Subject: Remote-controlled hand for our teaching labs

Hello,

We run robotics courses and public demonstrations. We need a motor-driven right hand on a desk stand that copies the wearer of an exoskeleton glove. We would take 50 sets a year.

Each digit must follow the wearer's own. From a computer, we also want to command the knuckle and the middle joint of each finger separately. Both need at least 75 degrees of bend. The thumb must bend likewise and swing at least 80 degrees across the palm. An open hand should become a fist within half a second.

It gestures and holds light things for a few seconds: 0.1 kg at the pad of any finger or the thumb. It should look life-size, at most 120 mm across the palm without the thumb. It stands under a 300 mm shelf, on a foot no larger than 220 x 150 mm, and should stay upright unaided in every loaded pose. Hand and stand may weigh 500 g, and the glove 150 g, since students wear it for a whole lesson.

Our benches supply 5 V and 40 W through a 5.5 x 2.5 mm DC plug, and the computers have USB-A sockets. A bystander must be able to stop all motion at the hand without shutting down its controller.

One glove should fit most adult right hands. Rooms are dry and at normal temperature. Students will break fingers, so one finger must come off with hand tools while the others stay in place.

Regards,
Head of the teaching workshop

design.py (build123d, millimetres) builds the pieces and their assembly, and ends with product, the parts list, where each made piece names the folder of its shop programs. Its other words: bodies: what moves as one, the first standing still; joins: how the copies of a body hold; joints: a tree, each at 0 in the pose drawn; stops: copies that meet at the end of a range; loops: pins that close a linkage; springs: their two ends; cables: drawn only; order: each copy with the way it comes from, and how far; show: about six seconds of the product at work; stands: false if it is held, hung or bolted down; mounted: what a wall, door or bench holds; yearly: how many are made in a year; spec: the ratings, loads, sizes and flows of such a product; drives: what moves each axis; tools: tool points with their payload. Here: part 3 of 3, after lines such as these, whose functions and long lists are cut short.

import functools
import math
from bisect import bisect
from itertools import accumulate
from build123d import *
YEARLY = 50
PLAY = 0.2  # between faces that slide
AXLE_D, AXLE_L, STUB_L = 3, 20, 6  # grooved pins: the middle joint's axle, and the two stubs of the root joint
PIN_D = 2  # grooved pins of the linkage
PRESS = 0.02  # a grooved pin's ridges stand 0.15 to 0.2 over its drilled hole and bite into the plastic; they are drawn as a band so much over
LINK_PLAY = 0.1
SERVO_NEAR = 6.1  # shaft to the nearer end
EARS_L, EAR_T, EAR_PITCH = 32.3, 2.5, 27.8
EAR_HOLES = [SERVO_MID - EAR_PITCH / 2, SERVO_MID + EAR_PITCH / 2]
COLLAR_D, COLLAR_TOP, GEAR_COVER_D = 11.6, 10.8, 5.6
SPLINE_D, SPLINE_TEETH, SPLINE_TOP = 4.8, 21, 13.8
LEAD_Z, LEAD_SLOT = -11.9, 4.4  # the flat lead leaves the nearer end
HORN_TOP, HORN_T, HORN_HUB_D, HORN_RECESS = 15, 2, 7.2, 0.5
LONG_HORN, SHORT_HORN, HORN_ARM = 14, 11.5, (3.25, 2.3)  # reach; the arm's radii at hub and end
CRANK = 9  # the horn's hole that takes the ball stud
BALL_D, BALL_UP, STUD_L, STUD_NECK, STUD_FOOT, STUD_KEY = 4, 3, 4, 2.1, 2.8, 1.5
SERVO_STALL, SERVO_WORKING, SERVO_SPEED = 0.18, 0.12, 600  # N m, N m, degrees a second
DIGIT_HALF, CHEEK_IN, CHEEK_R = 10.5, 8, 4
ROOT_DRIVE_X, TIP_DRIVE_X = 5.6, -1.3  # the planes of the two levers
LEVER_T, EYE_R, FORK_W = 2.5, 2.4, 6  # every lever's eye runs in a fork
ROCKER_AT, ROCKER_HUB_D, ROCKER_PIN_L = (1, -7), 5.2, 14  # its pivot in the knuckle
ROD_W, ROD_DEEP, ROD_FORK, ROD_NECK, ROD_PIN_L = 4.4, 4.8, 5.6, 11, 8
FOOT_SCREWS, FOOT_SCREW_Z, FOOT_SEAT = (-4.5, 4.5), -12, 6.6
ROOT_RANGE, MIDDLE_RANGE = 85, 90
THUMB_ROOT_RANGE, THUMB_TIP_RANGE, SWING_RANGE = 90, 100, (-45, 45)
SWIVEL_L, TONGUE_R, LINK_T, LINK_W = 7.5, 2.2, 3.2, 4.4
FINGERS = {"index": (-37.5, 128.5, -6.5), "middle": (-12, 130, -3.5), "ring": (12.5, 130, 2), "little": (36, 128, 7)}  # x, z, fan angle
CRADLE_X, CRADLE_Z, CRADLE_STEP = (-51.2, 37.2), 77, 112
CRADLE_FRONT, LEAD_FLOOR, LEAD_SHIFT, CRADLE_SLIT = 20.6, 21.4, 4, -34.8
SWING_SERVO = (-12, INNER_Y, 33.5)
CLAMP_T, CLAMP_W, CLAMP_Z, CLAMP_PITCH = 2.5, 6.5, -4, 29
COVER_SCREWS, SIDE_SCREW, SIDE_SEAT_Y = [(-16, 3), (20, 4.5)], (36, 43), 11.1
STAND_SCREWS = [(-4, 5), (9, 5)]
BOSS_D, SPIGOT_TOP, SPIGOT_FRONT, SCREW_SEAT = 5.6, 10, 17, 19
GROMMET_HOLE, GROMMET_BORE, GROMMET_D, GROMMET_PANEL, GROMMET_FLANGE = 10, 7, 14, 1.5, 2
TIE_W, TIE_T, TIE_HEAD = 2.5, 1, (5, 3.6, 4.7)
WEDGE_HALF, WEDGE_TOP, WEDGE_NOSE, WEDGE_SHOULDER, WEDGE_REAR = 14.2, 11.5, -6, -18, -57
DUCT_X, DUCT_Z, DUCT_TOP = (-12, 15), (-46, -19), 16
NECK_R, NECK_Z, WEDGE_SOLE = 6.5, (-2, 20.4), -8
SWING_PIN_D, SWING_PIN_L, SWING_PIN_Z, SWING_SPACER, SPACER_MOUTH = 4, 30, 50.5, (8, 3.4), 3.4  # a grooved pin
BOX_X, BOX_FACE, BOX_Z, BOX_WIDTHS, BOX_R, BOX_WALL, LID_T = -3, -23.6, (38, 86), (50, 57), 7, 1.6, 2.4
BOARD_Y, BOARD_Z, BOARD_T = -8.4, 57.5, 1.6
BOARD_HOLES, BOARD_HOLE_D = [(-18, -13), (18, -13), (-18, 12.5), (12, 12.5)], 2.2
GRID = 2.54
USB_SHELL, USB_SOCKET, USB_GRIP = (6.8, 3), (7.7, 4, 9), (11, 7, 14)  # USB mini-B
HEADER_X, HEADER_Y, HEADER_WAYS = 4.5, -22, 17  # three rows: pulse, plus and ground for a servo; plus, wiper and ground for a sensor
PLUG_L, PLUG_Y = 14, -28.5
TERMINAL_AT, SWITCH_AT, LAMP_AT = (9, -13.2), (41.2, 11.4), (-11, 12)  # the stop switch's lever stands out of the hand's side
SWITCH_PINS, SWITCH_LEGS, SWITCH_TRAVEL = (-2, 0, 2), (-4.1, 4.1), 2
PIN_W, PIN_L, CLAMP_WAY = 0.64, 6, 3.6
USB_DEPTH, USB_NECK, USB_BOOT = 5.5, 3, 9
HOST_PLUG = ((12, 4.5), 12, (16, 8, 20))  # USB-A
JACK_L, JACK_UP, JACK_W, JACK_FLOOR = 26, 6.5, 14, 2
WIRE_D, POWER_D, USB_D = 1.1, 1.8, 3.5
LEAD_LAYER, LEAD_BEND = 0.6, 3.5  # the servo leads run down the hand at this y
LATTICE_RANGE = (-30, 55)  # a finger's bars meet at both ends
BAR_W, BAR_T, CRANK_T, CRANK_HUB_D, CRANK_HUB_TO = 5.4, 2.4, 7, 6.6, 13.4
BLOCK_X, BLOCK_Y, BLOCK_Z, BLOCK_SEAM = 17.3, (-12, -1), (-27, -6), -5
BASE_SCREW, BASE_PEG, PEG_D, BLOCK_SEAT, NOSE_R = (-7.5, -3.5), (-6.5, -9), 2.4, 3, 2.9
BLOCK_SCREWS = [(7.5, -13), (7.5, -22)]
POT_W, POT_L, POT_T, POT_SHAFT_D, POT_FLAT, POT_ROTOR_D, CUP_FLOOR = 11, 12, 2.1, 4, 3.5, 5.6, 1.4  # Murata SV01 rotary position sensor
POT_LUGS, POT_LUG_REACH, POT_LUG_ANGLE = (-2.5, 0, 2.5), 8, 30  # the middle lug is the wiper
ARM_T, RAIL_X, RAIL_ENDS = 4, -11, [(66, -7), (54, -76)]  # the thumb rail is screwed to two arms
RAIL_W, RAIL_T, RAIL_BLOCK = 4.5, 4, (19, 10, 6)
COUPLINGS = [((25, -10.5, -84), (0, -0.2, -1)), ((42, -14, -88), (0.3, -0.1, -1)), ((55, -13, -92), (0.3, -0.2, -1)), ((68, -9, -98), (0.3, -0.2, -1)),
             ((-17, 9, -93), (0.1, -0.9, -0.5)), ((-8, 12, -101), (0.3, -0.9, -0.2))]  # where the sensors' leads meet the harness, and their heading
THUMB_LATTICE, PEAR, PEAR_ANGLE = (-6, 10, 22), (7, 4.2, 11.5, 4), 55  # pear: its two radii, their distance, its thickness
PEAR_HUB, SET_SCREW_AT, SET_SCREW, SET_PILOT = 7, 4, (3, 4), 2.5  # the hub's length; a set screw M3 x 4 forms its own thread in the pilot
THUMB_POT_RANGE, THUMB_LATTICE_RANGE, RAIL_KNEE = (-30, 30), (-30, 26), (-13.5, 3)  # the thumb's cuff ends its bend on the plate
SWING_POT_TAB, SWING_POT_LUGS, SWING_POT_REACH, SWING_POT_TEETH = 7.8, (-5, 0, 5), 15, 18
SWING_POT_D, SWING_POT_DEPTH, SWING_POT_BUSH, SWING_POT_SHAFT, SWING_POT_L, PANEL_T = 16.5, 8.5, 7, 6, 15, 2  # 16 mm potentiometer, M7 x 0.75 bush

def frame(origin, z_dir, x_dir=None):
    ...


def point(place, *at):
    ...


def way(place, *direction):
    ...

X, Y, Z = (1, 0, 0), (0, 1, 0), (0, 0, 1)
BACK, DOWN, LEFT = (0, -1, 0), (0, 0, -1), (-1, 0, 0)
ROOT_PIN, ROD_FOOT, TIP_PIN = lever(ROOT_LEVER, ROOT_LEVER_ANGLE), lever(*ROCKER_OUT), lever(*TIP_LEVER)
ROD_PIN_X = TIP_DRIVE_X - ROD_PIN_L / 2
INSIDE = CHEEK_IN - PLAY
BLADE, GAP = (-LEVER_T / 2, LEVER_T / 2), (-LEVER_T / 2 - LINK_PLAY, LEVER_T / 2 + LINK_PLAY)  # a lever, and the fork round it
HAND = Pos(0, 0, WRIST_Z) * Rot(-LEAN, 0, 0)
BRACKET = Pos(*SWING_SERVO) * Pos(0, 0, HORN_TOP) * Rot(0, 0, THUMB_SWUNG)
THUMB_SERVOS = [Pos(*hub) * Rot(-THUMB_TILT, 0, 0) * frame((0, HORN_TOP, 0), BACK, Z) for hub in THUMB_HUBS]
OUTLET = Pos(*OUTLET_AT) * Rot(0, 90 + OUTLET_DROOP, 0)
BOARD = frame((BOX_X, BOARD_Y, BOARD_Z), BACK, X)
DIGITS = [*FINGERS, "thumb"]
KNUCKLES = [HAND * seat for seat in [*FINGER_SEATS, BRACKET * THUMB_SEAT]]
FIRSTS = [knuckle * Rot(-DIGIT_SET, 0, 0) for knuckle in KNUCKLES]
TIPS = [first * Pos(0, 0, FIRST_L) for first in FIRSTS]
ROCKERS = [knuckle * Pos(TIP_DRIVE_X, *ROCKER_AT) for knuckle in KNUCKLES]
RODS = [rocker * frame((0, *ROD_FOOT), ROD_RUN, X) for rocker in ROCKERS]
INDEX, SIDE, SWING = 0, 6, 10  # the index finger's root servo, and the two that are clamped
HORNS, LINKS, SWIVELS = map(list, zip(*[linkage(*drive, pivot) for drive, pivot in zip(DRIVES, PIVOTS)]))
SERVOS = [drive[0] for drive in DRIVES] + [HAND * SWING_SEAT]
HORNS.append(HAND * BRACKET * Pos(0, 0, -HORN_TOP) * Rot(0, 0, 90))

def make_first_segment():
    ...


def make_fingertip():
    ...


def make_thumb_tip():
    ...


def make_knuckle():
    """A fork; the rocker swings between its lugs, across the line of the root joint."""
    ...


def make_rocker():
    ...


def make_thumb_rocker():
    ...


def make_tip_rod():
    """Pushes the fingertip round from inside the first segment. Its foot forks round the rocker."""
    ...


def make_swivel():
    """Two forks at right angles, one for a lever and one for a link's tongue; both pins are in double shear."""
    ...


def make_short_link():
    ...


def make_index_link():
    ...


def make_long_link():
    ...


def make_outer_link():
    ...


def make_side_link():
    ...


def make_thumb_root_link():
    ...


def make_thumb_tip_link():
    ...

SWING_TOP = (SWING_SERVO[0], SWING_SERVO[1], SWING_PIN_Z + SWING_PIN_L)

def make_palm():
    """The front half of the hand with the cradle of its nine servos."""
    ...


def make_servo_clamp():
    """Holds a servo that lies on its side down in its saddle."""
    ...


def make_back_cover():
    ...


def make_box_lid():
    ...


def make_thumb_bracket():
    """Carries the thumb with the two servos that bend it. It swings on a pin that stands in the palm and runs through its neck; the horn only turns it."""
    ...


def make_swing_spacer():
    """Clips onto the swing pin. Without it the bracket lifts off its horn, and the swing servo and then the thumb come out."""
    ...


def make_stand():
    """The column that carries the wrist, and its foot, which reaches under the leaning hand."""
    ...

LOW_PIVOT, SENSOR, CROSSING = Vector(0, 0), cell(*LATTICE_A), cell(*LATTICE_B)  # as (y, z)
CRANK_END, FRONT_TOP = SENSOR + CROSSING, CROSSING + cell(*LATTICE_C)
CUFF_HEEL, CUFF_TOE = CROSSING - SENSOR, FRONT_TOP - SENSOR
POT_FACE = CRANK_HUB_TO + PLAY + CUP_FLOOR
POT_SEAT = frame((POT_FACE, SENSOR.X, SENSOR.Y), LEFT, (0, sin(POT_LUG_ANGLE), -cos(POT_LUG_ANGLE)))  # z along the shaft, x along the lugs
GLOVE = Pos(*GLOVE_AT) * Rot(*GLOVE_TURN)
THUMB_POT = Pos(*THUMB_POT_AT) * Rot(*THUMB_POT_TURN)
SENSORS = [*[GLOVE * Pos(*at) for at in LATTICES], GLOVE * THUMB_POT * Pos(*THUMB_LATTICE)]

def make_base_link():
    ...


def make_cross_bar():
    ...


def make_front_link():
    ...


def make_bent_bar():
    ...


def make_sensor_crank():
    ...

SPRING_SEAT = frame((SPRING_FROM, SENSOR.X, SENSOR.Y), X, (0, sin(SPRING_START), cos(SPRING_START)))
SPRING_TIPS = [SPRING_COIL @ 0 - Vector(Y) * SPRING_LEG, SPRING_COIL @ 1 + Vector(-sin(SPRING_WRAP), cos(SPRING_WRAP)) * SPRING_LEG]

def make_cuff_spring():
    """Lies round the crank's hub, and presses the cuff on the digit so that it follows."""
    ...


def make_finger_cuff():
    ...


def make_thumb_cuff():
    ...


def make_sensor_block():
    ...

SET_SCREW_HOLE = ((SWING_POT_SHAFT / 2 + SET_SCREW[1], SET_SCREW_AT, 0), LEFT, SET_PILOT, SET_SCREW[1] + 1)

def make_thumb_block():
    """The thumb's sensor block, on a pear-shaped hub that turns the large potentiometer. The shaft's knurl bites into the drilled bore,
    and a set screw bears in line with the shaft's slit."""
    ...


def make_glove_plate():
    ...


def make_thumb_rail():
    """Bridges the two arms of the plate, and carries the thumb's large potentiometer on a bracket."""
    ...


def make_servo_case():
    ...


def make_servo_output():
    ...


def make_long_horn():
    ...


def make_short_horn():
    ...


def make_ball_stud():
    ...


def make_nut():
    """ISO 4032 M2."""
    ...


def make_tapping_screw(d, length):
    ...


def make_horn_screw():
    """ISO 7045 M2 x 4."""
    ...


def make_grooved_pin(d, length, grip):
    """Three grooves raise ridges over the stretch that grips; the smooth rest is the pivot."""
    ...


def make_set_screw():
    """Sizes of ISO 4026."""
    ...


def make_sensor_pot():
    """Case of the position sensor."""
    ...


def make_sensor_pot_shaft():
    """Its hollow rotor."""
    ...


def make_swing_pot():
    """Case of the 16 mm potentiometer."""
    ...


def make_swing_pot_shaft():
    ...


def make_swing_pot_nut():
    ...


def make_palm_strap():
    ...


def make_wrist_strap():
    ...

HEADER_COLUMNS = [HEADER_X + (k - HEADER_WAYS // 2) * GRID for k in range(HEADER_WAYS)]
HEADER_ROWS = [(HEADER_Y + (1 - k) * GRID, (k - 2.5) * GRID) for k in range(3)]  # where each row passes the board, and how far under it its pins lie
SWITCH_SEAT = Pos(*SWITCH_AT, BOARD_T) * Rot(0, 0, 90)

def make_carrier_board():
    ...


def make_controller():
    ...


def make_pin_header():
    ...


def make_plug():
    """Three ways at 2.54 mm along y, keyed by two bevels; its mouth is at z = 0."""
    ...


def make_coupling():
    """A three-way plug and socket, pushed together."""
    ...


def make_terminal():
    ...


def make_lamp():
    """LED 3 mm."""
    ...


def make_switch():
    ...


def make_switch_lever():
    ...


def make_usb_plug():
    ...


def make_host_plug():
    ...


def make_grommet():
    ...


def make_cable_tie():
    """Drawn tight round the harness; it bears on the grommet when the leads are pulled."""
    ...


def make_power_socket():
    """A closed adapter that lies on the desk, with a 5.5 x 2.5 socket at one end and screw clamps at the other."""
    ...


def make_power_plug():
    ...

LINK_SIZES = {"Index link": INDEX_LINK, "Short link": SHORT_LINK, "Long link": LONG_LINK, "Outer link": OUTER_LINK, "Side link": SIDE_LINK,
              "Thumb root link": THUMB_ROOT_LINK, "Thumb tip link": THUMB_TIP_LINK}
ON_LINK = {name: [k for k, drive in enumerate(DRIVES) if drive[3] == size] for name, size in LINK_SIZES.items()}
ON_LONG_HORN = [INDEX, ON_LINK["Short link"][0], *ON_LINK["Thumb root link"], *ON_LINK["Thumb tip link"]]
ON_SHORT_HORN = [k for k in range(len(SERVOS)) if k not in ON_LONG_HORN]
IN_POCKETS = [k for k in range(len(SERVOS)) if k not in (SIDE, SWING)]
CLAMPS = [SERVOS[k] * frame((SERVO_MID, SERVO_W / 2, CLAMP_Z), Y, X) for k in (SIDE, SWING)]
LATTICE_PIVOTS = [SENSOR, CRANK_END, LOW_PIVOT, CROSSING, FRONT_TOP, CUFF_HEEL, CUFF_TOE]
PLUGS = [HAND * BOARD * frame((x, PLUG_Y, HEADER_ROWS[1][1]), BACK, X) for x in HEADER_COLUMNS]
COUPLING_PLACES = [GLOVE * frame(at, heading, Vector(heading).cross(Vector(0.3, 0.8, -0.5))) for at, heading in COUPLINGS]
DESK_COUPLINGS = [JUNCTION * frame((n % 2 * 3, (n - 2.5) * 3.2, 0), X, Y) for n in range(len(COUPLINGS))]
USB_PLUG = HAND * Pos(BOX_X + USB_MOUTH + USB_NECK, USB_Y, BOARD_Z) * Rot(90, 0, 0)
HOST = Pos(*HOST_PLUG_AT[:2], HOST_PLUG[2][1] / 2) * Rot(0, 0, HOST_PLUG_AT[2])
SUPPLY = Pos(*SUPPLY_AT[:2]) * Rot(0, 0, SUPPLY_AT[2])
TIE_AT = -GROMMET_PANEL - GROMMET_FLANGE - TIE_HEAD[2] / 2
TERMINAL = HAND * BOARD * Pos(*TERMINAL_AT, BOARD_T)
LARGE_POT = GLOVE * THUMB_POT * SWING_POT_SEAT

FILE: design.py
if __name__ == "__main__":
    knuckle, first, fingertip, rocker, rod, swivel = make_knuckle(), make_first_segment(), make_fingertip(), make_rocker(), make_tip_rod(), make_swivel()
    short_link, long_link, outer_link, clamp = make_short_link(), make_long_link(), make_outer_link(), make_servo_clamp()
    case, output, long_horn, short_horn = make_servo_case(), make_servo_output(), make_long_horn(), make_short_horn()
    horn_screw, stud, nut, plug, coupling = make_horn_screw(), make_ball_stud(), make_nut(), make_plug(), make_coupling()
    axle, cuff_spring = make_grooved_pin(AXLE_D, AXLE_L, (AXLE_L / 2 + PLAY, AXLE_L / 2 + INSIDE)), make_cuff_spring()
    rod_pin, fork_pin = make_grooved_pin(PIN_D, ROD_PIN_L, (0.3, 2.6)), make_grooved_pin(PIN_D, FORK_W, (0.3, 1.6))
    stub, rocker_pin = make_grooved_pin(AXLE_D, STUB_L, (0.4, 2.5)), make_grooved_pin(PIN_D, ROCKER_PIN_L, (ROCKER_PIN_L / 3, 2 * ROCKER_PIN_L / 3))
    screw = {size: make_tapping_screw(*size) for size in ((2, 8), (2, 12), (2.5, 8), (2.5, 10), (2.5, 16), (2.5, 25))}
    sensor_block, base_link, cross_bar, front_link = make_sensor_block(), make_base_link(), make_cross_bar(), make_front_link()
    bent_bar, crank, finger_cuff, pot, pot_shaft = make_bent_bar(), make_sensor_crank(), make_finger_cuff(), make_sensor_pot(), make_sensor_pot_shaft()
    assembly = Compound(children=[
        make_stand(),  # Stand-1
        HAND * make_palm(),  # Palm-1
        HAND * make_back_cover(),  # Back cover-1
        HAND * make_box_lid(),  # Box lid-1
        HAND * BRACKET * make_thumb_bracket(),  # Thumb bracket-1
        HAND * Pos(*SWING_SERVO) * Pos(0, 0, HORN_TOP + NECK_Z[1] + LINK_PLAY) * make_swing_spacer(),  # Swing spacer-1
        HAND * frame(SWING_TOP, DOWN) * make_grooved_pin(SWING_PIN_D, SWING_PIN_L, (0.5, 7.5)),  # Swing pin-1
        *[place * knuckle for place in KNUCKLES],  # Knuckle
        *[place * first for place in FIRSTS],  # First segment
        *[place * fingertip for place in TIPS[:-1]],  # Fingertip
        TIPS[-1] * make_thumb_tip(),  # Thumb tip-1
        *[place * rocker for place in ROCKERS[:-1]],  # Rocker
        ROCKERS[-1] * make_thumb_rocker(),  # Thumb rocker-1
        *[place * rod for place in RODS],  # Tip rod
        *[place * frame((-AXLE_L / 2, 0, 0), X) * axle for place in TIPS],  # Axle
        *[place * frame((side * DIGIT_HALF, 0, 0), (-side, 0, 0)) * stub for place in FIRSTS for side in (-1, 1)],  # Root pin
        *[place * frame((-ROCKER_PIN_L / 2, *ROCKER_AT), X) * rocker_pin for place in KNUCKLES],  # Rocker pin
        *[place * frame((ROD_PIN_X, *TIP_PIN), X) * rod_pin for place in TIPS],  # Rod pin
        *[place * frame((-FORK_W / 2, 0, 0), X) * fork_pin for place in RODS],  # Rod foot pin
        *[place * swivel for place in SWIVELS],  # Swivel
        *[place * frame((0, FORK_W / 2, -SWIVEL_L), BACK) * fork_pin for place in SWIVELS],  # Swivel pin
        *[place * frame(((-1) ** k * FORK_W / 2, 0, 0), (-(-1) ** k, 0, 0)) * fork_pin for k, place in enumerate(SWIVELS)],  # Lever pin
        *[LINKS[k] * short_link for k in ON_LINK["Short link"]],  # Short link
        *[LINKS[k] * long_link for k in ON_LINK["Long link"]],  # Long link
        *[LINKS[k] * outer_link for k in ON_LINK["Outer link"]],  # Outer link
        LINKS[-2] * make_thumb_root_link(),  # Thumb root link-1
        LINKS[-1] * make_thumb_tip_link(),  # Thumb tip link-1
        LINKS[INDEX] * make_index_link(),  # Index link-1
        LINKS[SIDE] * make_side_link(),  # Side link-1
        *[place * case for place in SERVOS],  # Servo case
        *[place * output for place in HORNS],  # Servo output
        *[HORNS[k] * long_horn for k in ON_LONG_HORN],  # Long horn
        *[HORNS[k] * short_horn for k in ON_SHORT_HORN],  # Short horn
        *[place * Pos(0, 0, HORN_TOP - HORN_RECESS) * horn_screw for place in HORNS],  # Horn screw
        *[place * Pos(CRANK, 0, HORN_TOP) * stud for place in HORNS[:SWING]],  # Ball stud
        *[place * frame((CRANK, 0, HORN_TOP - HORN_T), DOWN, X) * nut for place in HORNS[:SWING]],  # Stud nut
        *[SERVOS[k] * Pos(x, 0, EAR_T) * screw[2, 8] for k in IN_POCKETS for x in EAR_HOLES],  # Ear screw
        *[place * clamp for place in CLAMPS],  # Servo clamp
        *[place * Pos(side * CLAMP_PITCH / 2, 0, CLAMP_T) * screw[2, 8] for place in CLAMPS for side in (-1, 1)],  # Clamp screw
        *[place * frame((x, FOOT_SEAT, FOOT_SCREW_Z), Y) * screw[2, 8] for place in KNUCKLES for x in FOOT_SCREWS],  # Knuckle screw
        *[HAND * frame((x, SCREW_SEAT, z), Y) * screw[2.5, 10] for x, z in STAND_SCREWS],  # Stand screw
        *[HAND * frame((x, SCREW_SEAT, z), Y) * screw[2.5, 25] for x, z in COVER_SCREWS],  # Cover screw
        HAND * frame((SIDE_SCREW[0], SIDE_SEAT_Y, SIDE_SCREW[1]), Y) * screw[2.5, 16],  # Side screw-1
        HAND * BOARD * make_carrier_board(),  # Carrier board-1
        *[HAND * BOARD * frame((x, y, 0), DOWN) * screw[2, 12] for x, y in BOARD_HOLES],  # Board screw
        HAND * BOARD * make_controller(),  # Controller-1
        HAND * BOARD * make_pin_header(),  # Pin header-1
        TERMINAL * make_terminal(),  # Terminal-1
        HAND * BOARD * Pos(*LAMP_AT, BOARD_T) * make_lamp(),  # Power lamp-1
        HAND * BOARD * SWITCH_SEAT * make_switch(),  # Stop switch-1
        HAND * BOARD * SWITCH_SEAT * make_switch_lever(),  # Stop switch lever-1
        *[place * plug for place in PLUGS],  # Plug
        USB_PLUG * make_usb_plug(),  # USB plug-1
        HOST * make_host_plug(),  # Host plug-1
        HAND * OUTLET * make_grommet(),  # Grommet-1
        HAND * OUTLET * Pos(0, 0, TIE_AT) * make_cable_tie(),  # Cable tie-1
        SUPPLY * make_power_socket(),  # Power socket-1
        SUPPLY * make_power_plug(),  # Power plug-1
        GLOVE * make_glove_plate(),  # Glove plate-1
        GLOVE * make_palm_strap(),  # Palm strap-1
        GLOVE * make_wrist_strap(),  # Wrist strap-1
        GLOVE * make_thumb_rail(),  # Thumb rail-1
        *[GLOVE * frame((RAIL_X - RAIL_T, *end), LEFT) * screw[2.5, 10] for end in RAIL_ENDS],  # Rail screw
        LARGE_POT * make_swing_pot(),  # Swing potentiometer-1
        LARGE_POT * make_swing_pot_shaft(),  # Swing potentiometer shaft-1
        LARGE_POT * make_swing_pot_nut(),  # Swing potentiometer nut-1
        GLOVE * THUMB_POT * make_thumb_block(),  # Thumb block-1
        GLOVE * THUMB_POT * frame(SET_SCREW_HOLE[0], X) * Pos(0, 0, -PRESS) * make_set_screw(),  # Set screw-1
        *[place * sensor_block for place in SENSORS[:-1]],  # Sensor block
        *[place * frame((x, BLOCK_Y[1] - BLOCK_SEAT, z), BACK) * screw[2.5, 8] for place in SENSORS[:-1] for x, z in BLOCK_SCREWS],  # Block screw
        *[place * POT_SEAT * pot for place in SENSORS],  # Potentiometer
        *[place * POT_SEAT * pot_shaft for place in SENSORS],  # Potentiometer shaft
        *[place * base_link for place in SENSORS],  # Base link
        *[place * frame((0, *BASE_SCREW), LEFT) * screw[2.5, 8] for place in SENSORS],  # Base screw
        *[place * crank for place in SENSORS],  # Sensor crank
        *[place * SPRING_SEAT * cuff_spring for place in SENSORS],  # Cuff spring
        *[place * bent_bar for place in SENSORS],  # Bent bar
        *[place * cross_bar for place in SENSORS],  # Cross bar
        *[place * front_link for place in SENSORS],  # Front link
        *[place * finger_cuff for place in SENSORS[:-1]],  # Finger cuff
        SENSORS[-1] * make_thumb_cuff(),  # Thumb cuff-1
        *[place * frame((-LINK_PLAY, pivot.X, pivot.Y), LEFT) * screw[2.5, 8] for place in SENSORS for pivot in LATTICE_PIVOTS],  # Pivot screw
        *[place * coupling for place in COUPLING_PLACES + DESK_COUPLINGS],  # Coupling
    ])


# ---- How it moves and goes together

def xyz(vector):
    return [round(v, 4) for v in Vector(vector)]


def copy(piece, *numbers):
    """Copies by their number from 0."""
    return [f"{piece}-{number + 1}" for number in numbers]


def pivot_at(place, axis=X, at=(0, 0, 0)):
    return {"at": xyz(point(place, *at)), "axis": xyz(way(place, *axis))}


def hinge(name, on, moves, where, **more):
    return {"name": name, "type": "hinge", "on": on, "moves": moves, **where, **more}


def put(copies, place=Location(), direction=Z, travel=30):
    return {"put": copies, "from": xyz(way(place, *direction)), "travel": travel}


def horn_of(k):
    return copy("Short horn", ON_SHORT_HORN.index(k)) if k in ON_SHORT_HORN else copy("Long horn", ON_LONG_HORN.index(k))


def link_of(k):
    return next(copy(name, drives.index(k)) for name, drives in ON_LINK.items() if k in drives)


def ear_screws(k):
    return copy("Ear screw", 2 * IN_POCKETS.index(k), 2 * IN_POCKETS.index(k) + 1)


def drive(joint, k, **more):
    least, mean = LEVERAGE[k]
    return {"joint": joint, "by": copy("Servo case", k) + copy("Servo output", k), "rated": round(SERVO_WORKING * least, 3),
            "peak": round(SERVO_STALL * least, 3), "speed": round(SERVO_SPEED / mean), **more}


def horn_steps(k):
    """The stud's nut is tacked under the horn on the bench; the horn is then screwed to the centred servo."""
    nutted = [{"put": horn_of(k)}, put(copy("Stud nut", k), HORNS[k], DOWN, 10)]
    fitted = [{"group": f"horn {k + 1}", "steps": nutted}, put([f"@horn {k + 1}"], HORNS[k])] if k != SWING else [put(horn_of(k), HORNS[k])]
    return [*fitted, put(copy("Horn screw", k), HORNS[k])]


def servo_steps(k):
    unit = copy("Servo case", k) + copy("Servo output", k)
    if k in IN_POCKETS:
        return [put(unit, SERVOS[k], Z, 40), put(ear_screws(k), SERVOS[k])]
    n = int(k == SWING)
    return [{"group": f"servo {k + 1}", "steps": [{"put": unit}, *horn_steps(k)]}, put([f"@servo {k + 1}"], SERVOS[k], Y, 40),
            put(copy("Servo clamp", n), CLAMPS[n]), put(copy("Clamp screw", 2 * n, 2 * n + 1), CLAMPS[n])]


def link_group(k):
    return {"group": f"link {k + 1}", "steps": [{"put": copy("Swivel", k)}, put(link_of(k), SWIVELS[k], DOWN, 15), put(copy("Swivel pin", k), SWIVELS[k], Y, 12)]}


def digit_steps(n, name, tip, rocker):
    """A digit is built on the bench with both its links, and every pin in a fork is pressed flush. When its knuckle is screwed down,
    each cup is laid over the hole in its horn, and the stud is driven through it with thread lock."""
    root, second, first, knuckle = 2 * n, 2 * n + 1, FIRSTS[n], KNUCKLES[n]
    outer = [{"put": tip}, put(copy("Tip rod", n), first, DOWN, 15), put(copy("Rod pin", n), first, LEFT, 20)]
    inner = [{"put": copy("Knuckle", n)}, put(rocker, knuckle, Z, 20), put(copy("Rocker pin", n), knuckle, X, 20),
             link_group(second), put([f"@link {second + 1}"], SWIVELS[second], DOWN, 15), put(copy("Lever pin", second), first, LEFT, 12)]
    steps = [{"put": copy("First segment", n)}, {"group": f"{name} tip", "steps": outer}, put([f"@{name} tip"], first, Z, 70), put(copy("Axle", n), first, LEFT),
             {"group": f"{name} knuckle", "steps": inner}, put([f"@{name} knuckle"], first, DOWN, 30),
             put(copy("Root pin", 2 * n), first, LEFT, 12), put(copy("Root pin", 2 * n + 1), first, X, 12), put(copy("Rod foot pin", n), first, LEFT, 15),
             link_group(root), put([f"@link {root + 1}"], SWIVELS[root], DOWN, 15), put(copy("Lever pin", root), first, X, 12)]
    return [{"group": name, "steps": steps}, put([f"@{name}"], knuckle, BACK, 50), put(copy("Knuckle screw", 2 * n, 2 * n + 1), knuckle, Y),
            *[put(copy("Ball stud", k), HORNS[k], Z, 20) for k in (root, second)]]


def lattice_steps(n, body, cuff_copy):
    place = SENSORS[n]
    screws = lambda *which: put(copy("Pivot screw", *[len(LATTICE_PIVOTS) * n + k for k in which]), place, LEFT, 15)
    return [{"put": body}, put(copy("Potentiometer", n) + copy("Potentiometer shaft", n), place, X, 15), put(copy("Cuff spring", n), place, LEFT, 20),
            put(copy("Sensor crank", n), place, LEFT, 20),
            put(copy("Base link", n), place, LEFT, 15), put(copy("Base screw", n), place, LEFT, 15), screws(0), put(copy("Bent bar", n), place, Y, 20), screws(2),
            put(copy("Cross bar", n), place, LEFT, 15), screws(1, 3), put(cuff_copy, place, X, 30), screws(5), put(copy("Front link", n), place, LEFT, 15), screws(4, 6)]

# Degrees of each servo for one of its joint: the least anywhere in the range, which rates the drive, and the mean, which gives its speed
LEVERAGE = [(1.21, 1.57), (0.53, 0.67), (1.23, 1.59), (0.55, 0.68), (1.26, 1.6), (0.58, 0.72), (1.01, 1.09), (0.59, 0.75), (1.05, 1.26), (0.49, 0.68), (1, 1)]
bodies = {"frame": ["Stand-1"],
          "thumb bracket": ["Thumb bracket-1", *copy("Servo output", SWING), *horn_of(SWING), *copy("Horn screw", SWING), *copy("Servo case", 8, 9),
                            *ear_screws(8), *ear_screws(9), *copy("Knuckle", 4), *copy("Knuckle screw", 8, 9)],
          "switch lever": ["Stop switch lever-1"],
          "thumb block": ["Thumb block-1", "Set screw-1", "Swing potentiometer shaft-1", *copy("Potentiometer", 4), *copy("Base link", 4), *copy("Base screw", 4)]}
joints = [hinge("thumb swing", "frame", "thumb bracket", pivot_at(HAND * BRACKET, DOWN), range=list(SWING_RANGE)),
          {"name": "stop switch", "type": "slide", "on": "frame", "moves": "switch lever", **pivot_at(HAND * BOARD * SWITCH_SEAT, LEFT, (0, -2, 2.2)),
           "range": [0, SWITCH_TRAVEL], "holds_by": ["Stop switch-1", "Stop switch lever-1"]},
          # No stop ends this range: the wearer's thumb does, and the potentiometer could turn further
          hinge("glove thumb swing", "frame", "thumb block", pivot_at(GLOVE * THUMB_POT, Y), range=list(THUMB_POT_RANGE), holds_by="hand")]
joins = [["Swing pin-1", "Palm-1", "press"], ["Swing spacer-1", "Swing pin-1", "snap"],
         ["Thumb block-1", "Swing potentiometer shaft-1", "press"],  # the knurled shaft is 0.1 larger than the drilled bore
         *[[part, "Carrier board-1", "solder"] for part in ("Controller-1", "Pin header-1", "Terminal-1", "Power lamp-1", "Stop switch-1")],
         # Each strap is sewn round one ear; at the other its tail, 30 mm or more, closes on it with hook and loop; the tail isn't drawn
         ["Palm strap-1", "Glove plate-1", "sew"], ["Wrist strap-1", "Glove plate-1", "sew"],
         # Plugs are held by their contact springs and pull out by hand
         ["USB plug-1", "Controller-1", "press"], ["Power plug-1", "Power socket-1", "press"], *[[name, "Pin header-1", "press"] for name in copy("Plug", *range(HEADER_WAYS))]]
loops, springs, drives, fitting, sensing = [], [], [drive("thumb swing", SWING)], [], []
stops = [{"joint": "thumb root", "at": THUMB_ROOT_RANGE, "between": ["First segment-5", "Thumb bracket-1"]}]

for n, name in enumerate(DIGITS):
    thumb = name == "thumb"
    base, tip, rocker = ("thumb bracket", ["Thumb tip-1"], ["Thumb rocker-1"]) if thumb else ("frame", copy("Fingertip", n), copy("Rocker", n))
    bodies |= {f"{name} first": copy("First segment", n) + copy("Root pin", 2 * n, 2 * n + 1), f"{name} tip": tip + copy("Axle", n) + copy("Rod pin", n),
               f"{name} rocker": rocker + copy("Rocker pin", n), f"{name} rod": copy("Tip rod", n) + copy("Rod foot pin", n)}
    # Each linkage is free over both ranges together; a tight fist ends where the pad meets the hand
    joints += [hinge(f"{name} root", base, f"{name} first", pivot_at(FIRSTS[n], LEFT), range=[0, THUMB_ROOT_RANGE if thumb else ROOT_RANGE], after={f"{name} middle": 0}),
               hinge(f"{name} middle", f"{name} first", f"{name} tip", pivot_at(TIPS[n], LEFT), range=[0, THUMB_TIP_RANGE if thumb else MIDDLE_RANGE], after={f"{name} root": 0}),
               hinge(f"{name} rocker", base, f"{name} rocker", pivot_at(ROCKERS[n], LEFT)), hinge(f"{name} rod", f"{name} rocker", f"{name} rod", pivot_at(RODS[n]))]
    loops.append({"between": [f"{name} rod", f"{name} tip"], **pivot_at(TIPS[n], X, (TIP_DRIVE_X, *TIP_PIN))})
    stops.append({"joint": f"{name} middle", "at": 0, "between": tip + copy("First segment", n)})
    joins += [[pin, *copy("First segment", n), "press"] for pin in copy("Root pin", 2 * n, 2 * n + 1)]
    joins += [[*copy("Axle", n), *tip, "press"], [*copy("Rod pin", n), *tip, "press"], [*copy("Rocker pin", n), *rocker, "press"], [*copy("Rod foot pin", n), *copy("Tip rod", n), "press"]]
    drives += [drive(f"{name} root", 2 * n), drive(f"{name} middle", 2 * n + 1, **{"with": f"{name} root"})]
    for k, axis, lever_body in ((2 * n, f"{name} root", f"{name} first"), (2 * n + 1, f"{name} middle", f"{name} rocker")):
        bodies |= {f"{axis} horn": copy("Servo output", k) + horn_of(k) + copy("Horn screw", k) + copy("Ball stud", k) + copy("Stud nut", k),
                   f"{axis} link": link_of(k), f"{axis} swivel": copy("Swivel", k) + copy("Swivel pin", k) + copy("Lever pin", k)}
        joints += [hinge(f"{axis} servo", base, f"{axis} horn", pivot_at(SERVOS[k], Z, (0, 0, COLLAR_TOP))),
                   {"name": f"{axis} ball", "type": "ball", "on": f"{axis} horn", "moves": f"{axis} link", **pivot_at(HORNS[k], Z, (CRANK, 0, HORN_TOP + BALL_UP))},
                   hinge(f"{axis} swivel", f"{axis} link", f"{axis} swivel", pivot_at(SWIVELS[k], Y, (0, 0, -SWIVEL_L)))]
        loops += [{"between": [f"{axis} swivel", lever_body], **pivot_at(SWIVELS[k], X, (x, 0, 0))} for x in GAP]  # one pin, given by its two ends
        joins += [[*copy(pin, k), *copy("Swivel", k), "press"] for pin in ("Swivel pin", "Lever pin")]
        joins.append([*copy("Stud nut", k), *horn_of(k), "glue"])  # a drop holds the nut until the stud clamps it
    fitting.append(digit_steps(n, name, tip, rocker))

    seat, holder, cuff_copy = ("thumb block", ["Thumb block-1"], ["Thumb cuff-1"]) if thumb else ("frame", copy("Sensor block", n), copy("Finger cuff", n))
    glove, screws = f"glove {name}", copy("Pivot screw", *range(len(LATTICE_PIVOTS) * n, len(LATTICE_PIVOTS) * (n + 1)))
    on = lambda pivot: pivot_at(SENSORS[n], LEFT, (BAR_T / 2, pivot.X, pivot.Y))
    bodies |= {f"{glove} crank": copy("Sensor crank", n) + copy("Potentiometer shaft", n) + screws[:2], f"{glove} bent bar": copy("Bent bar", n) + screws[2:5],
               f"{glove} cuff": cuff_copy + screws[5:], f"{glove} cross bar": copy("Cross bar", n), f"{glove} front link": copy("Front link", n)}
    # The wearer's digit holds the cuff against its spring; off the hand the lattice falls to its bent end
    joints += [hinge(glove, seat, f"{glove} crank", on(SENSOR), range=list(THUMB_LATTICE_RANGE if thumb else LATTICE_RANGE), holds_by="hand"),
               hinge(f"{glove} bent bar", seat, f"{glove} bent bar", on(LOW_PIVOT)), hinge(f"{glove} cross bar", f"{glove} crank", f"{glove} cross bar", on(CRANK_END)),
               hinge(f"{glove} cuff", f"{glove} cross bar", f"{glove} cuff", on(CUFF_HEEL)), hinge(f"{glove} front link", f"{glove} bent bar", f"{glove} front link", on(FRONT_TOP))]
    loops += [{"between": [f"{glove} bent bar", f"{glove} cross bar"], **on(CROSSING)}, {"between": [f"{glove} cuff", f"{glove} front link"], **on(CUFF_TOE)}]
    springs.append({"copy": f"Cuff spring-{n + 1}", **{end: [body, xyz(point(SENSORS[n] * SPRING_SEAT, *at))] for end, body, at in zip(("from", "to"), (seat, f"{glove} crank"), SPRING_TIPS)}})
    joins.append([*copy("Potentiometer", n), *holder, "glue"])  # the same glue holds its three wires in their groove
    sensing += [{"group": glove, "steps": lattice_steps(n, holder, cuff_copy)}, put([f"@{glove}"], SENSORS[n], BACK, 50)]
    if not thumb:
        sensing.append(put(copy("Block screw", 2 * n, 2 * n + 1), SENSORS[n], BACK))

LIFT = [0, 0, SWING_SPACER[1]]
order = [
    {"put": ["Stand-1"]},
    {"group": "hand", "steps": [
        {"put": ["Palm-1"]}, *servo_steps(SWING), *servo_steps(SIDE),
        {"group": "thumb unit", "steps": [{"put": ["Thumb bracket-1"]}, *servo_steps(8), *servo_steps(9), *horn_steps(8), *horn_steps(9), *fitting[-1]]},
        {"put": ["@thumb unit"], "path": [xyz(way(HAND, *LIFT)), xyz(way(HAND * BRACKET, 0, 70, 0))]},
        put(["Swing pin-1"], HAND, Z, 70), put(["Swing spacer-1"], HAND, BACK),
        *[step for k in IN_POCKETS[:-2] for step in servo_steps(k)], *[step for k in IN_POCKETS[:-2] for step in horn_steps(k)],
        *[step for steps in fitting[:-1] for step in steps]]},
    put(["@hand"], HAND, Y, 50), put(copy("Stand screw", 0, 1), HAND, Y),
    {"group": "back", "steps": [
        {"put": ["Back cover-1"]},
        {"group": "board", "steps": [{"put": ["Carrier board-1"]}, put(["Controller-1"], HAND, BACK), put(["Terminal-1", "Power lamp-1"], HAND, BACK),
                                     put(["Stop switch-1", "Stop switch lever-1"], HAND, BACK), put(["Pin header-1"], HAND, Y),
                                     *[put(copy("Plug", k), HAND, DOWN, 15) for k in range(HEADER_WAYS)]]},
        {"put": ["@board"], "path": [xyz(way(HAND, *move)) for move in ((0, 1.2, 0), (-2.7, 2, 0), (0, 30, 0))]}, put(["Box lid-1"], HAND, BACK), put(copy("Board screw", 0, 1, 2, 3), HAND, Y),
        put(["Grommet-1"], HAND, Y, 15), {"put": ["Cable tie-1"], "in_place": "tied"}]},
    put(["@back"], HAND, BACK, 50), put(copy("Cover screw", 0, 1) + ["Side screw-1"], HAND, Y, 40), put(["USB plug-1"], HAND, X),
    {"group": "glove", "steps": [
        {"put": ["Glove plate-1"]}, put(["Thumb rail-1"], GLOVE, LEFT), put(copy("Rail screw", 0, 1), GLOVE, LEFT),
        put(["Swing potentiometer-1", "Swing potentiometer shaft-1"], LARGE_POT, DOWN, 20), put(["Swing potentiometer nut-1"], LARGE_POT, Z, 20), *sensing,
        put(["Set screw-1"], GLOVE * THUMB_POT, X, 10),
        {"put": ["Palm strap-1"], "in_place": "threaded"}, {"put": ["Wrist strap-1"], "in_place": "threaded"}]},
    put(["@glove"], travel=100), *[put(copy("Coupling", k)) for k in range(2 * len(COUPLINGS))],
    put(["Power socket-1"]), put(["Power plug-1"], SUPPLY, Y), put(["Host plug-1"])]


def gesture(seconds, closed, swing=0):
    """The wearer bends the digits named by a share of their travel, and the hand follows."""
    move = {"thumb swing": swing, "glove thumb swing": round(swing * THUMB_POT_RANGE[1] / SWING_RANGE[1])}
    for name in DIGITS:
        share = closed.get(name, 0)
        move |= {f"{name} root": round(share * ROOT_RANGE), f"{name} middle": round(share * MIDDLE_RANGE), f"glove {name}": round(share * (THUMB_LATTICE_RANGE if name == "thumb" else LATTICE_RANGE)[1])}
    return {"move": move, "seconds": seconds}


show = [{"light": True, "seconds": 0.3}, gesture(0.8, {"little": 0.9}), gesture(0.8, {"little": 0.9, "ring": 0.9}), gesture(1, dict.fromkeys(FINGERS, 0.9), -25), gesture(1, {}),
        gesture(1.2, {"index": 0.5, "middle": 0.3, "ring": 0.2, "little": 0.1, "thumb": 0.15}, 30), gesture(1, {"thumb": 0.6}, 25), gesture(0.8, {})]


# ---- Leads

def stations(place, *points, body="frame"):
    """Points of a lead in one frame; three more numbers give its heading there."""
    return [(body, point(place, *p[:3]), way(place, *p[3:]) if p[3:] else None) for p in points]


def cable(d, colour, run):
    through = []
    for k, (body, at, heading) in enumerate(run):
        if heading is None:
            heading = (run[k + 1][1] - at).normalized() + (at - run[k - 1][1]).normalized()
        through.append([body, xyz(at), xyz(heading.normalized())])
    return {"d": d, "finish": f"{colour} plastic", "through": through}


def lead_start(k):
    """From a servo to the layer behind the board, in which all the leads run down."""
    body = "thumb bracket" if k in (8, 9) else "frame"
    x, y, z = point(HAND.inverse() * SERVOS[k], SERVO_NEAR, 0, LEAD_Z)
    start, bend = stations(SERVOS[k], (SERVO_NEAR - 1, 0, LEAD_Z, *X), body=body), LEAD_BEND
    behind = lambda x, z: [(x, LEAD_LAYER + bend, z, *BACK), (x, LEAD_LAYER, z - bend, *DOWN)]
    if k == SWING:
        return start + stations(HAND, (x - 4.5, y - 4, z - 1, 0, -1, -0.7))
    if k == SIDE:
        return start + stations(HAND, (x, y, z + 0.5, *Z), (x, y - bend, z + 0.5 + bend, *BACK), *behind(x + 1, z + 0.5 + bend))
    if body != "frame":
        x, y, z = point(THUMB_SERVOS[k - 8], SERVO_NEAR, 0, LEAD_Z)
        level = WEDGE_TOP + 1.3
        duct = stations(KNUCKLES[-1], (x, (y + level) / 2, z + 4, *Y), (x, level, z - 0.5, *DOWN), (x * 0.6, level, DUCT_Z[0] - 1, *DOWN), body=body)
        bow = stations(HAND * BRACKET, (8 + x / 6, 8, NECK_Z[1] + 2.2, 0.2, -1, 0), body=body)
        return start + duct + bow + stations(HAND, (k - 14.5, LEAD_LAYER + 2, 69, -0.2, -0.7, -0.7), (k - 15.5, LEAD_LAYER, 62, *DOWN))
    if k % 2 == 0:  # a root servo's lead turns over, and runs down under its case
        out, floor, under = x + LEAD_SHIFT, LEAD_FLOOR - 1, CRADLE_Z - 0.9
        return start + stations(HAND, (x, y, z + 0.7, *Z), ((x + out) / 2, (y + floor) / 2, z + 4, LEAD_SHIFT, floor - y, 0), (out, floor, z + 0.7, *DOWN),
                                (out, floor, under + bend, *DOWN), (out, floor - bend, under, *BACK), *behind(out, under))
    if k == 1:
        return start + stations(HAND, (x, y, CRADLE_Z + 2.4, *DOWN), (x + 3.8, y - 1.4, CRADLE_Z - 1.5, 1, -0.4, 0), (-32, 9.5, CRADLE_Z - 1.5, 1, -0.6, 0), *behind(-29, CRADLE_Z - 2))
    under = CRADLE_Z - 2.2
    return start + stations(HAND, (x, y, under + bend, *DOWN), (x, y - bend, under, *BACK), *behind(x, under))


def through_outlet(down, across):
    return stations(HAND * OUTLET, *[(down, across, z, *DOWN) for z in (GROMMET_FLANGE, TIE_AT - TIE_W / 2)])


def into_plug(column, way_number):
    """Way -1 meets the header's top row, and way 1 its ground row."""
    return stations(PLUGS[column], (0, way_number * GRID, PLUG_L - 1.5, *DOWN))


PLUG_END = BOARD_Z + PLUG_Y - PLUG_L
PLUG_MIDDLE = BOARD_Y - HEADER_ROWS[1][1]
HEADER_ORDER = [SWING, 1, 0, 3, 8, 9, 2, 5, SIDE, 4, 7]  # the servos, column by column
cables = []
for column, k in enumerate(HEADER_ORDER):
    for side, colour in ((-1, "#d9822b"), (0, "#b5342a"), (1, "#4a3228")):  # pulse, plus and ground lie side by side
        start = [(body, at + way(SERVOS[k], 0, side * WIRE_D, 0), heading) for body, at, heading in lead_start(k)]
        x, y = BOX_X + HEADER_COLUMNS[column], PLUG_MIDDLE - side * GRID
        down = [] if k == SWING else [(x, LEAD_LAYER + (1 - side) * 0.5, 25, *DOWN)]
        loop = [(x, y + 2 * LEAD_BEND, PLUG_END, *DOWN), (x, y + LEAD_BEND, PLUG_END - LEAD_BEND, *BACK), (x, y, PLUG_END, *Z)]
        cables.append(cable(WIRE_D, colour, start + stations(HAND, *down, *loop) + into_plug(column, side)))

WIRE_COLOURS = [("#e6e6e6", "#55607a", "#d9a066"), ("#e6e6e6", "#c8c35a", "#4a4a4a"), ("#b5443c", "#e6e6e6", "#6b4a3a"), ("#5a4a8a", "#2a2a2a", "#9a9a9a"),
                ("#d98a5a", "#e6e6e6", "#b5443c"), ("#7fa0c8", "#e6e6e6", "#d9c05a")]
for n, colours in enumerate(WIRE_COLOURS):
    for side, colour in zip((-1, 0, 1), colours):
        across, up = (n - 2.5) * 1.2, side * 1.2
        ends = lambda place, end, sense=1: stations(place, (0, side * GRID, end * (PLUG_L - 1.5), 0, 0, sense))
        if n < len(SENSORS):
            body, rear = ("thumb block", PEAR[0] - THUMB_LATTICE[2] - 3) if n == len(FINGERS) else ("frame", BLOCK_Z[0] - 1)
            groove = [(POT_FACE + POT_T / 2, -5.5 + up, z, *DOWN) for z in (-11, rear)]
            sensor = stations(SENSORS[n] * POT_SEAT, (POT_LUG_REACH, POT_LUGS[side + 1], -POT_T / 2, *X), body=body) + stations(SENSORS[n], *groove, body=body)
            if body != "frame":  # the thumb's wires pass over the large potentiometer, with slack for its turn
                sensor += stations(GLOVE, (-43, 13.5 + up, -70, 0.7, 0, -0.7))
        else:
            sensor = stations(LARGE_POT, (SWING_POT_REACH, SWING_POT_LUGS[side + 1], -3.55, *X))
        cables.append(cable(WIRE_D, colour, sensor + stations(COUPLING_PLACES[n], (0, side * GRID, -PLUG_L, *Z)) + ends(COUPLING_PLACES[n], -1)))
        forearm = stations(GLOVE, (44 + across, -27 + up, -132, 0.4, -0.1, -1))
        desk = stations(Location(), (160 + across / 2, -232 - across, 12 + up, 1, 0.3, -0.3), (240 + across, -130, 2.4 + up, 0.2, 1, 0), (255 + across, -25, 2.4 + up, -0.1, 1, 0))
        cables.append(cable(WIRE_D, colour, ends(COUPLING_PLACES[n], 1) + forearm + desk + ends(DESK_COUPLINGS[n], -1)))
        sag = stations(Location(), (156, 19 - across, 13 + 1.5 * up, -1, 0, 0.12), (105, 14 + across / 2, 21 + 2 * up, -1, -0.1, 0.3), (60, 6 + across, 43 + 1.5 * up, -1, -0.1, 0.6))
        column = len(HEADER_ORDER) + n
        x, y = BOX_X + HEADER_COLUMNS[column], PLUG_MIDDLE - side * GRID
        under = stations(HAND, (x + LEAD_BEND, y, PLUG_END - LEAD_BEND, *LEFT)) if n < 3 else []
        inside = through_outlet((n - 2.5) * WIRE_D, side * WIRE_D) + under + stations(HAND, (x, y, PLUG_END, *Z))
        cables.append(cable(WIRE_D, colour, ends(DESK_COUPLINGS[n], 1) + sag + inside + into_plug(column, side)))

for side, colour in ((-1, "#a8322a"), (1, "#2a2a2a")):
    desk = stations(Location(), (165, 62 + side, 1.5, -1, -0.8, 0), (112, 28 + side, 4, -1, -0.5, 0.15), (66, 6 + side, 28, -1, -0.2, 0.8))
    inside = through_outlet(0, side * 2.55) + stations(HAND, (13 + 2 * side, -6.5, 10.5, -0.6, -1, 0), (9 + 2 * side, -11.5, 19, -0.2, -0.1, 1))
    cables.append(cable(POWER_D, colour, stations(SUPPLY, *[(-side * GRID, y, JACK_FLOOR + CLAMP_WAY, *BACK) for y in (0, -8)]) + desk + inside
                        + stations(TERMINAL, *[(side * GRID, y, CLAMP_WAY, *Y) for y in (-7, 0)])))
cables.append(cable(USB_D, "black", stations(SUPPLY, (0, JACK_L + 21.5 + USB_BOOT, JACK_UP, *Y), (12, JACK_L + 65, USB_D / 2, 0.5, 1, 0))))
cables.append(cable(USB_D, "black", stations(USB_PLUG, (USB_GRIP[2] + USB_BOOT, 0, 0, *X)) + stations(Location(), (122, -8, 113, *X), (205, -6, 50, 0.6, 0, -1))
                    + stations(HOST, (HOST_PLUG[2][2] + USB_BOOT, 0, 0, *LEFT))))

SHELL, LINK = "#232325 plastic", "#2c2c2e plastic"
SERVO = "micro servo SG90 9 g, plastic gears, 4.8 V 0.7 A, 0.18 N m"
POTENTIOMETER = "rotary position sensor Murata SV01, 11 x 12 x 2.1, 10k linear potentiometer, 4 mm D hole, 2 mN m at most"
LARGE_POTENTIOMETER = "rotary potentiometer 16 mm, 10k linear, splined shaft, M7 bush, short lugs"
SWITCH = "slide switch SPDT, right angle, 2 mm travel, 12 V 0.1 A"


def made(material, finish, *names):
    return {name: {"folder": name.lower().replace(" ", "_"), "material": material, "finish": finish} for name in names}


def bought(name, material, finish, grams, **more):
    return {"bought": name, "material": material, "finish": finish, "grams": grams, **more}


def thread(male, d, pitch, start, end):
    return [{"male": male, "d": d, "pitch": pitch, "from": [0, 0, start], "to": [0, 0, end]}]


product = {
    "name": "Teleoperated robotic hand with exoskeleton glove",
    "yearly": YEARLY,
    "pieces": {
        **made("PLA", SHELL, "Stand", "Back cover", "Box lid", "Glove plate", "Finger cuff", "Thumb cuff"),
        **made("PETG", SHELL, "Palm", "Thumb bracket", "First segment", "Fingertip", "Thumb tip"),
        **made("PA12", LINK, *[name for name in LINK_SIZES if name != "Side link"], "Swivel", "Rocker", "Thumb rocker"),
        **made("aluminium", "aluminium", "Side link"),  # in PA12 it would buckle when its servo stalls
        **made("PETG", LINK, "Knuckle", "Tip rod", "Servo clamp", "Swing spacer",
               "Thumb rail", "Thumb block", "Sensor block", "Base link", "Sensor crank", "Bent bar", "Cross bar", "Front link"),
        **made("spring steel", "steel", "Cuff spring"),
        **made("FR4", "green", "Carrier board"),
        "Servo case": bought(SERVO, "ABS", "#26309a plastic", 8.5),
        "Servo output": bought(SERVO, "acetal (POM)", "white plastic", 0.5, threads=thread(False, 2, 0.4, SPLINE_TOP, SPLINE_TOP - 4.3)),
        "Long horn": bought(f"single-arm servo horn, 21 teeth, {LONG_HORN} mm, {HORN_T} thick, for an M2 ball stud", "PA6", "white plastic", 0.25),
        "Short horn": bought(f"single-arm servo horn, 21 teeth, {SHORT_HORN} mm, {HORN_T} thick, for an M2 ball stud", "PA6", "white plastic", 0.22),
        "Ball stud": bought("ball stud, 4 mm ball with 1.5 hexagon socket, M2", "steel", "blackened steel", 0.4, threads=thread(True, 2, 0.4, 0, -STUD_L)),
        "Stud nut": {"bought": "ISO4032 M2"},
        "Horn screw": {"bought": "ISO7045 M2x4"},
        "Set screw": bought("hexagon socket set screw, flat point, 3 x 4, which forms its thread in plastic", "steel", "blackened steel", 0.15,
                            threads=thread(True, SET_SCREW[0], -0.5, 0, -SET_SCREW[1])),
        "Axle": bought(f"grooved pin {AXLE_D} x {AXLE_L}, half-length reverse taper grooves, ISO 8741", "steel", "steel", 1.1),
        "Swing pin": bought(f"grooved pin {SWING_PIN_D} x {SWING_PIN_L}, half-length taper grooves, DIN 1472", "steel", "steel", 2.9),
        "Rod pin": bought(f"grooved pin {PIN_D} x {ROD_PIN_L}, half-length taper grooves, DIN 1472", "steel", "steel", 0.2),
        "Root pin": bought(f"grooved pin {AXLE_D} x {STUB_L}, half-length taper grooves, DIN 1472", "steel", "steel", 0.33),
        "Rocker pin": bought(f"grooved pin {PIN_D} x {ROCKER_PIN_L}, centre grooves, ISO 8742", "steel", "steel", 0.35),
        **{name: bought(f"grooved pin {PIN_D} x {FORK_W}, half-length taper grooves, DIN 1472", "steel", "steel", 0.15) for name in ("Swivel pin", "Lever pin", "Rod foot pin")},
        **{name: {"bought": "TAPPING 2x8"} for name in ("Ear screw", "Clamp screw", "Knuckle screw")},
        **{name: {"bought": "TAPPING 2.5x8"} for name in ("Block screw", "Base screw", "Pivot screw")},
        **{name: {"bought": "TAPPING 2.5x10"} for name in ("Stand screw", "Rail screw")},
        "Board screw": {"bought": "TAPPING 2x12"},
        "Side screw": {"bought": "TAPPING 2.5x16"},
        "Cover screw": {"bought": "TAPPING 2.5x25"},
        "Controller": bought("Arduino Nano v3 module, ATmega328P, 5 V 50 mA, USB mini-B", "FR4", "#17324f paint", 7),
        "Pin header": bought("pin header 3x17, 2.54 mm pitch, right angle, 3 A a pin", "PA6", "black plastic", 4),
        "Terminal": bought("screw terminal, 2 poles, 5.08 mm, 300 V 10 A", "PA6", "green plastic", 1.8),
        "Power lamp": {"bought": "LED 3", "finish": "red plastic"},
        "Stop switch": bought(SWITCH, "steel", "zinc steel", 0.4),
        "Stop switch lever": bought(SWITCH, "acetal (POM)", "black plastic", 0.04),
        "Plug": bought("crimp plug, 3 ways, 2.54 mm, 3 A", "PA6", "black plastic", 0.4),
        "Coupling": bought("in-line plug and socket, 3 ways, 2.54 mm, 3 A", "PA6", "black plastic", 0.8),
        "USB plug": bought("USB plug, mini-B, moulded on a 3.5 mm cable", "PVC", "black plastic", 3),
        "Host plug": bought("USB plug, type A, moulded on a 3.5 mm cable", "PVC", "black plastic", 6),
        "Grommet": bought("split rubber grommet for a 10 mm hole, 10 x 7, 1.5 mm panel", "rubber", "black rubber", 0.68, flexible=True),
        "Cable tie": bought("cable tie 2.5 x 100, nylon, 80 N", "PA66", "black plastic", 0.3, flexible=True),
        "Power socket": bought("DC socket 5.5 x 2.5 with screw terminal, 24 V 10 A", "PVC", "#2f6b45 plastic", 5),
        "Power plug": bought("DC plug 5.5 x 2.5, 10 A, on the lead of a 5 V 8 A desk supply", "PVC", "black plastic", 5),
        "Potentiometer": bought(POTENTIOMETER, "PA6", "black plastic", 0.32),
        "Potentiometer shaft": bought(POTENTIOMETER, "acetal (POM)", "white plastic", 0.04),
        "Swing potentiometer": bought(LARGE_POTENTIOMETER, "steel", "zinc steel", 6.5, threads=thread(True, SWING_POT_BUSH, 0.75, 1, SWING_POT_BUSH)),
        "Swing potentiometer shaft": bought(LARGE_POTENTIOMETER, "aluminium", "aluminium", 1.2),
        "Swing potentiometer nut": bought(LARGE_POTENTIOMETER, "brass", "nickel", 0.8, threads=thread(False, SWING_POT_BUSH, 0.75, PANEL_T, PANEL_T + 2.5)),
        "Palm strap": bought("hook-and-loop strap 10 x 240", "fabric", "black fabric", 1.5),
        "Wrist strap": bought("hook-and-loop strap 10 x 200", "fabric", "black fabric", 1.3),
    },
    "bodies": bodies,
    "joins": joins,
    "joints": joints,
    "loops": loops,
    "stops": stops,
    "springs": springs,
    "drives": drives,
    "tools": [{"on": "Fingertip-2", "at": xyz(point(TIPS[1], 0, 30, 38)), "payload_kg": 0.1}, {"on": "Thumb tip-1", "at": xyz(point(TIPS[-1], 0, 24, 40)), "payload_kg": 0.1}],
    # Supply: 5 V 8 A from a closed, short-circuit proof desk unit, which is left out, by the power plug and its socket.
    # Servo rail: by the red and black pair to the terminal, then through the 8 A fuse and a MOSFET, which the stop switch turns off when it is pushed down,
    # and through three 3 A fuses to header columns 1 to 4, 5 to 8 and 9 to 11. Four stalled servos take 2.8 A, and all eleven 7.7 A.
    # Each servo has its driver inside; its three-core lead brings it a pulse from one of the controller's pins D2 to D12, the rail and ground, in that order from the top row.
    # Logic rail: 5 V 0.1 A, from behind the 8 A fuse through a diode and a 0.2 A resettable fuse, or from the USB lead of a computer, which is left out.
    # It stays on when the servos are stopped.
    # The glove's six potentiometers hang on the logic rail at columns 12 to 17: plus, wiper, ground. The wipers are read at A0 to A5 through the harness;
    # a plug that is put on the wrong way round only reverses its reading.
    # One potentiometer commands both joints of its digit; the sixth commands the thumb's swing.
    "cables": cables,
    "order": order,
    "show": show,
    # The hand stands free on its three toes, also with the thumb swung right out and fully loaded; unloaded, it tips at about 20 degrees.
    # The glove doesn't stand: the wearer's hand carries it by its plate.
    "stands": False,
    "mounted": ["Glove plate-1"],
    "spec": {"grams": 560, "volts": 5, "watts": 40},  # at the hand's terminal; the mass is an estimate: 450 g of hand and stand, 110 g of glove
}
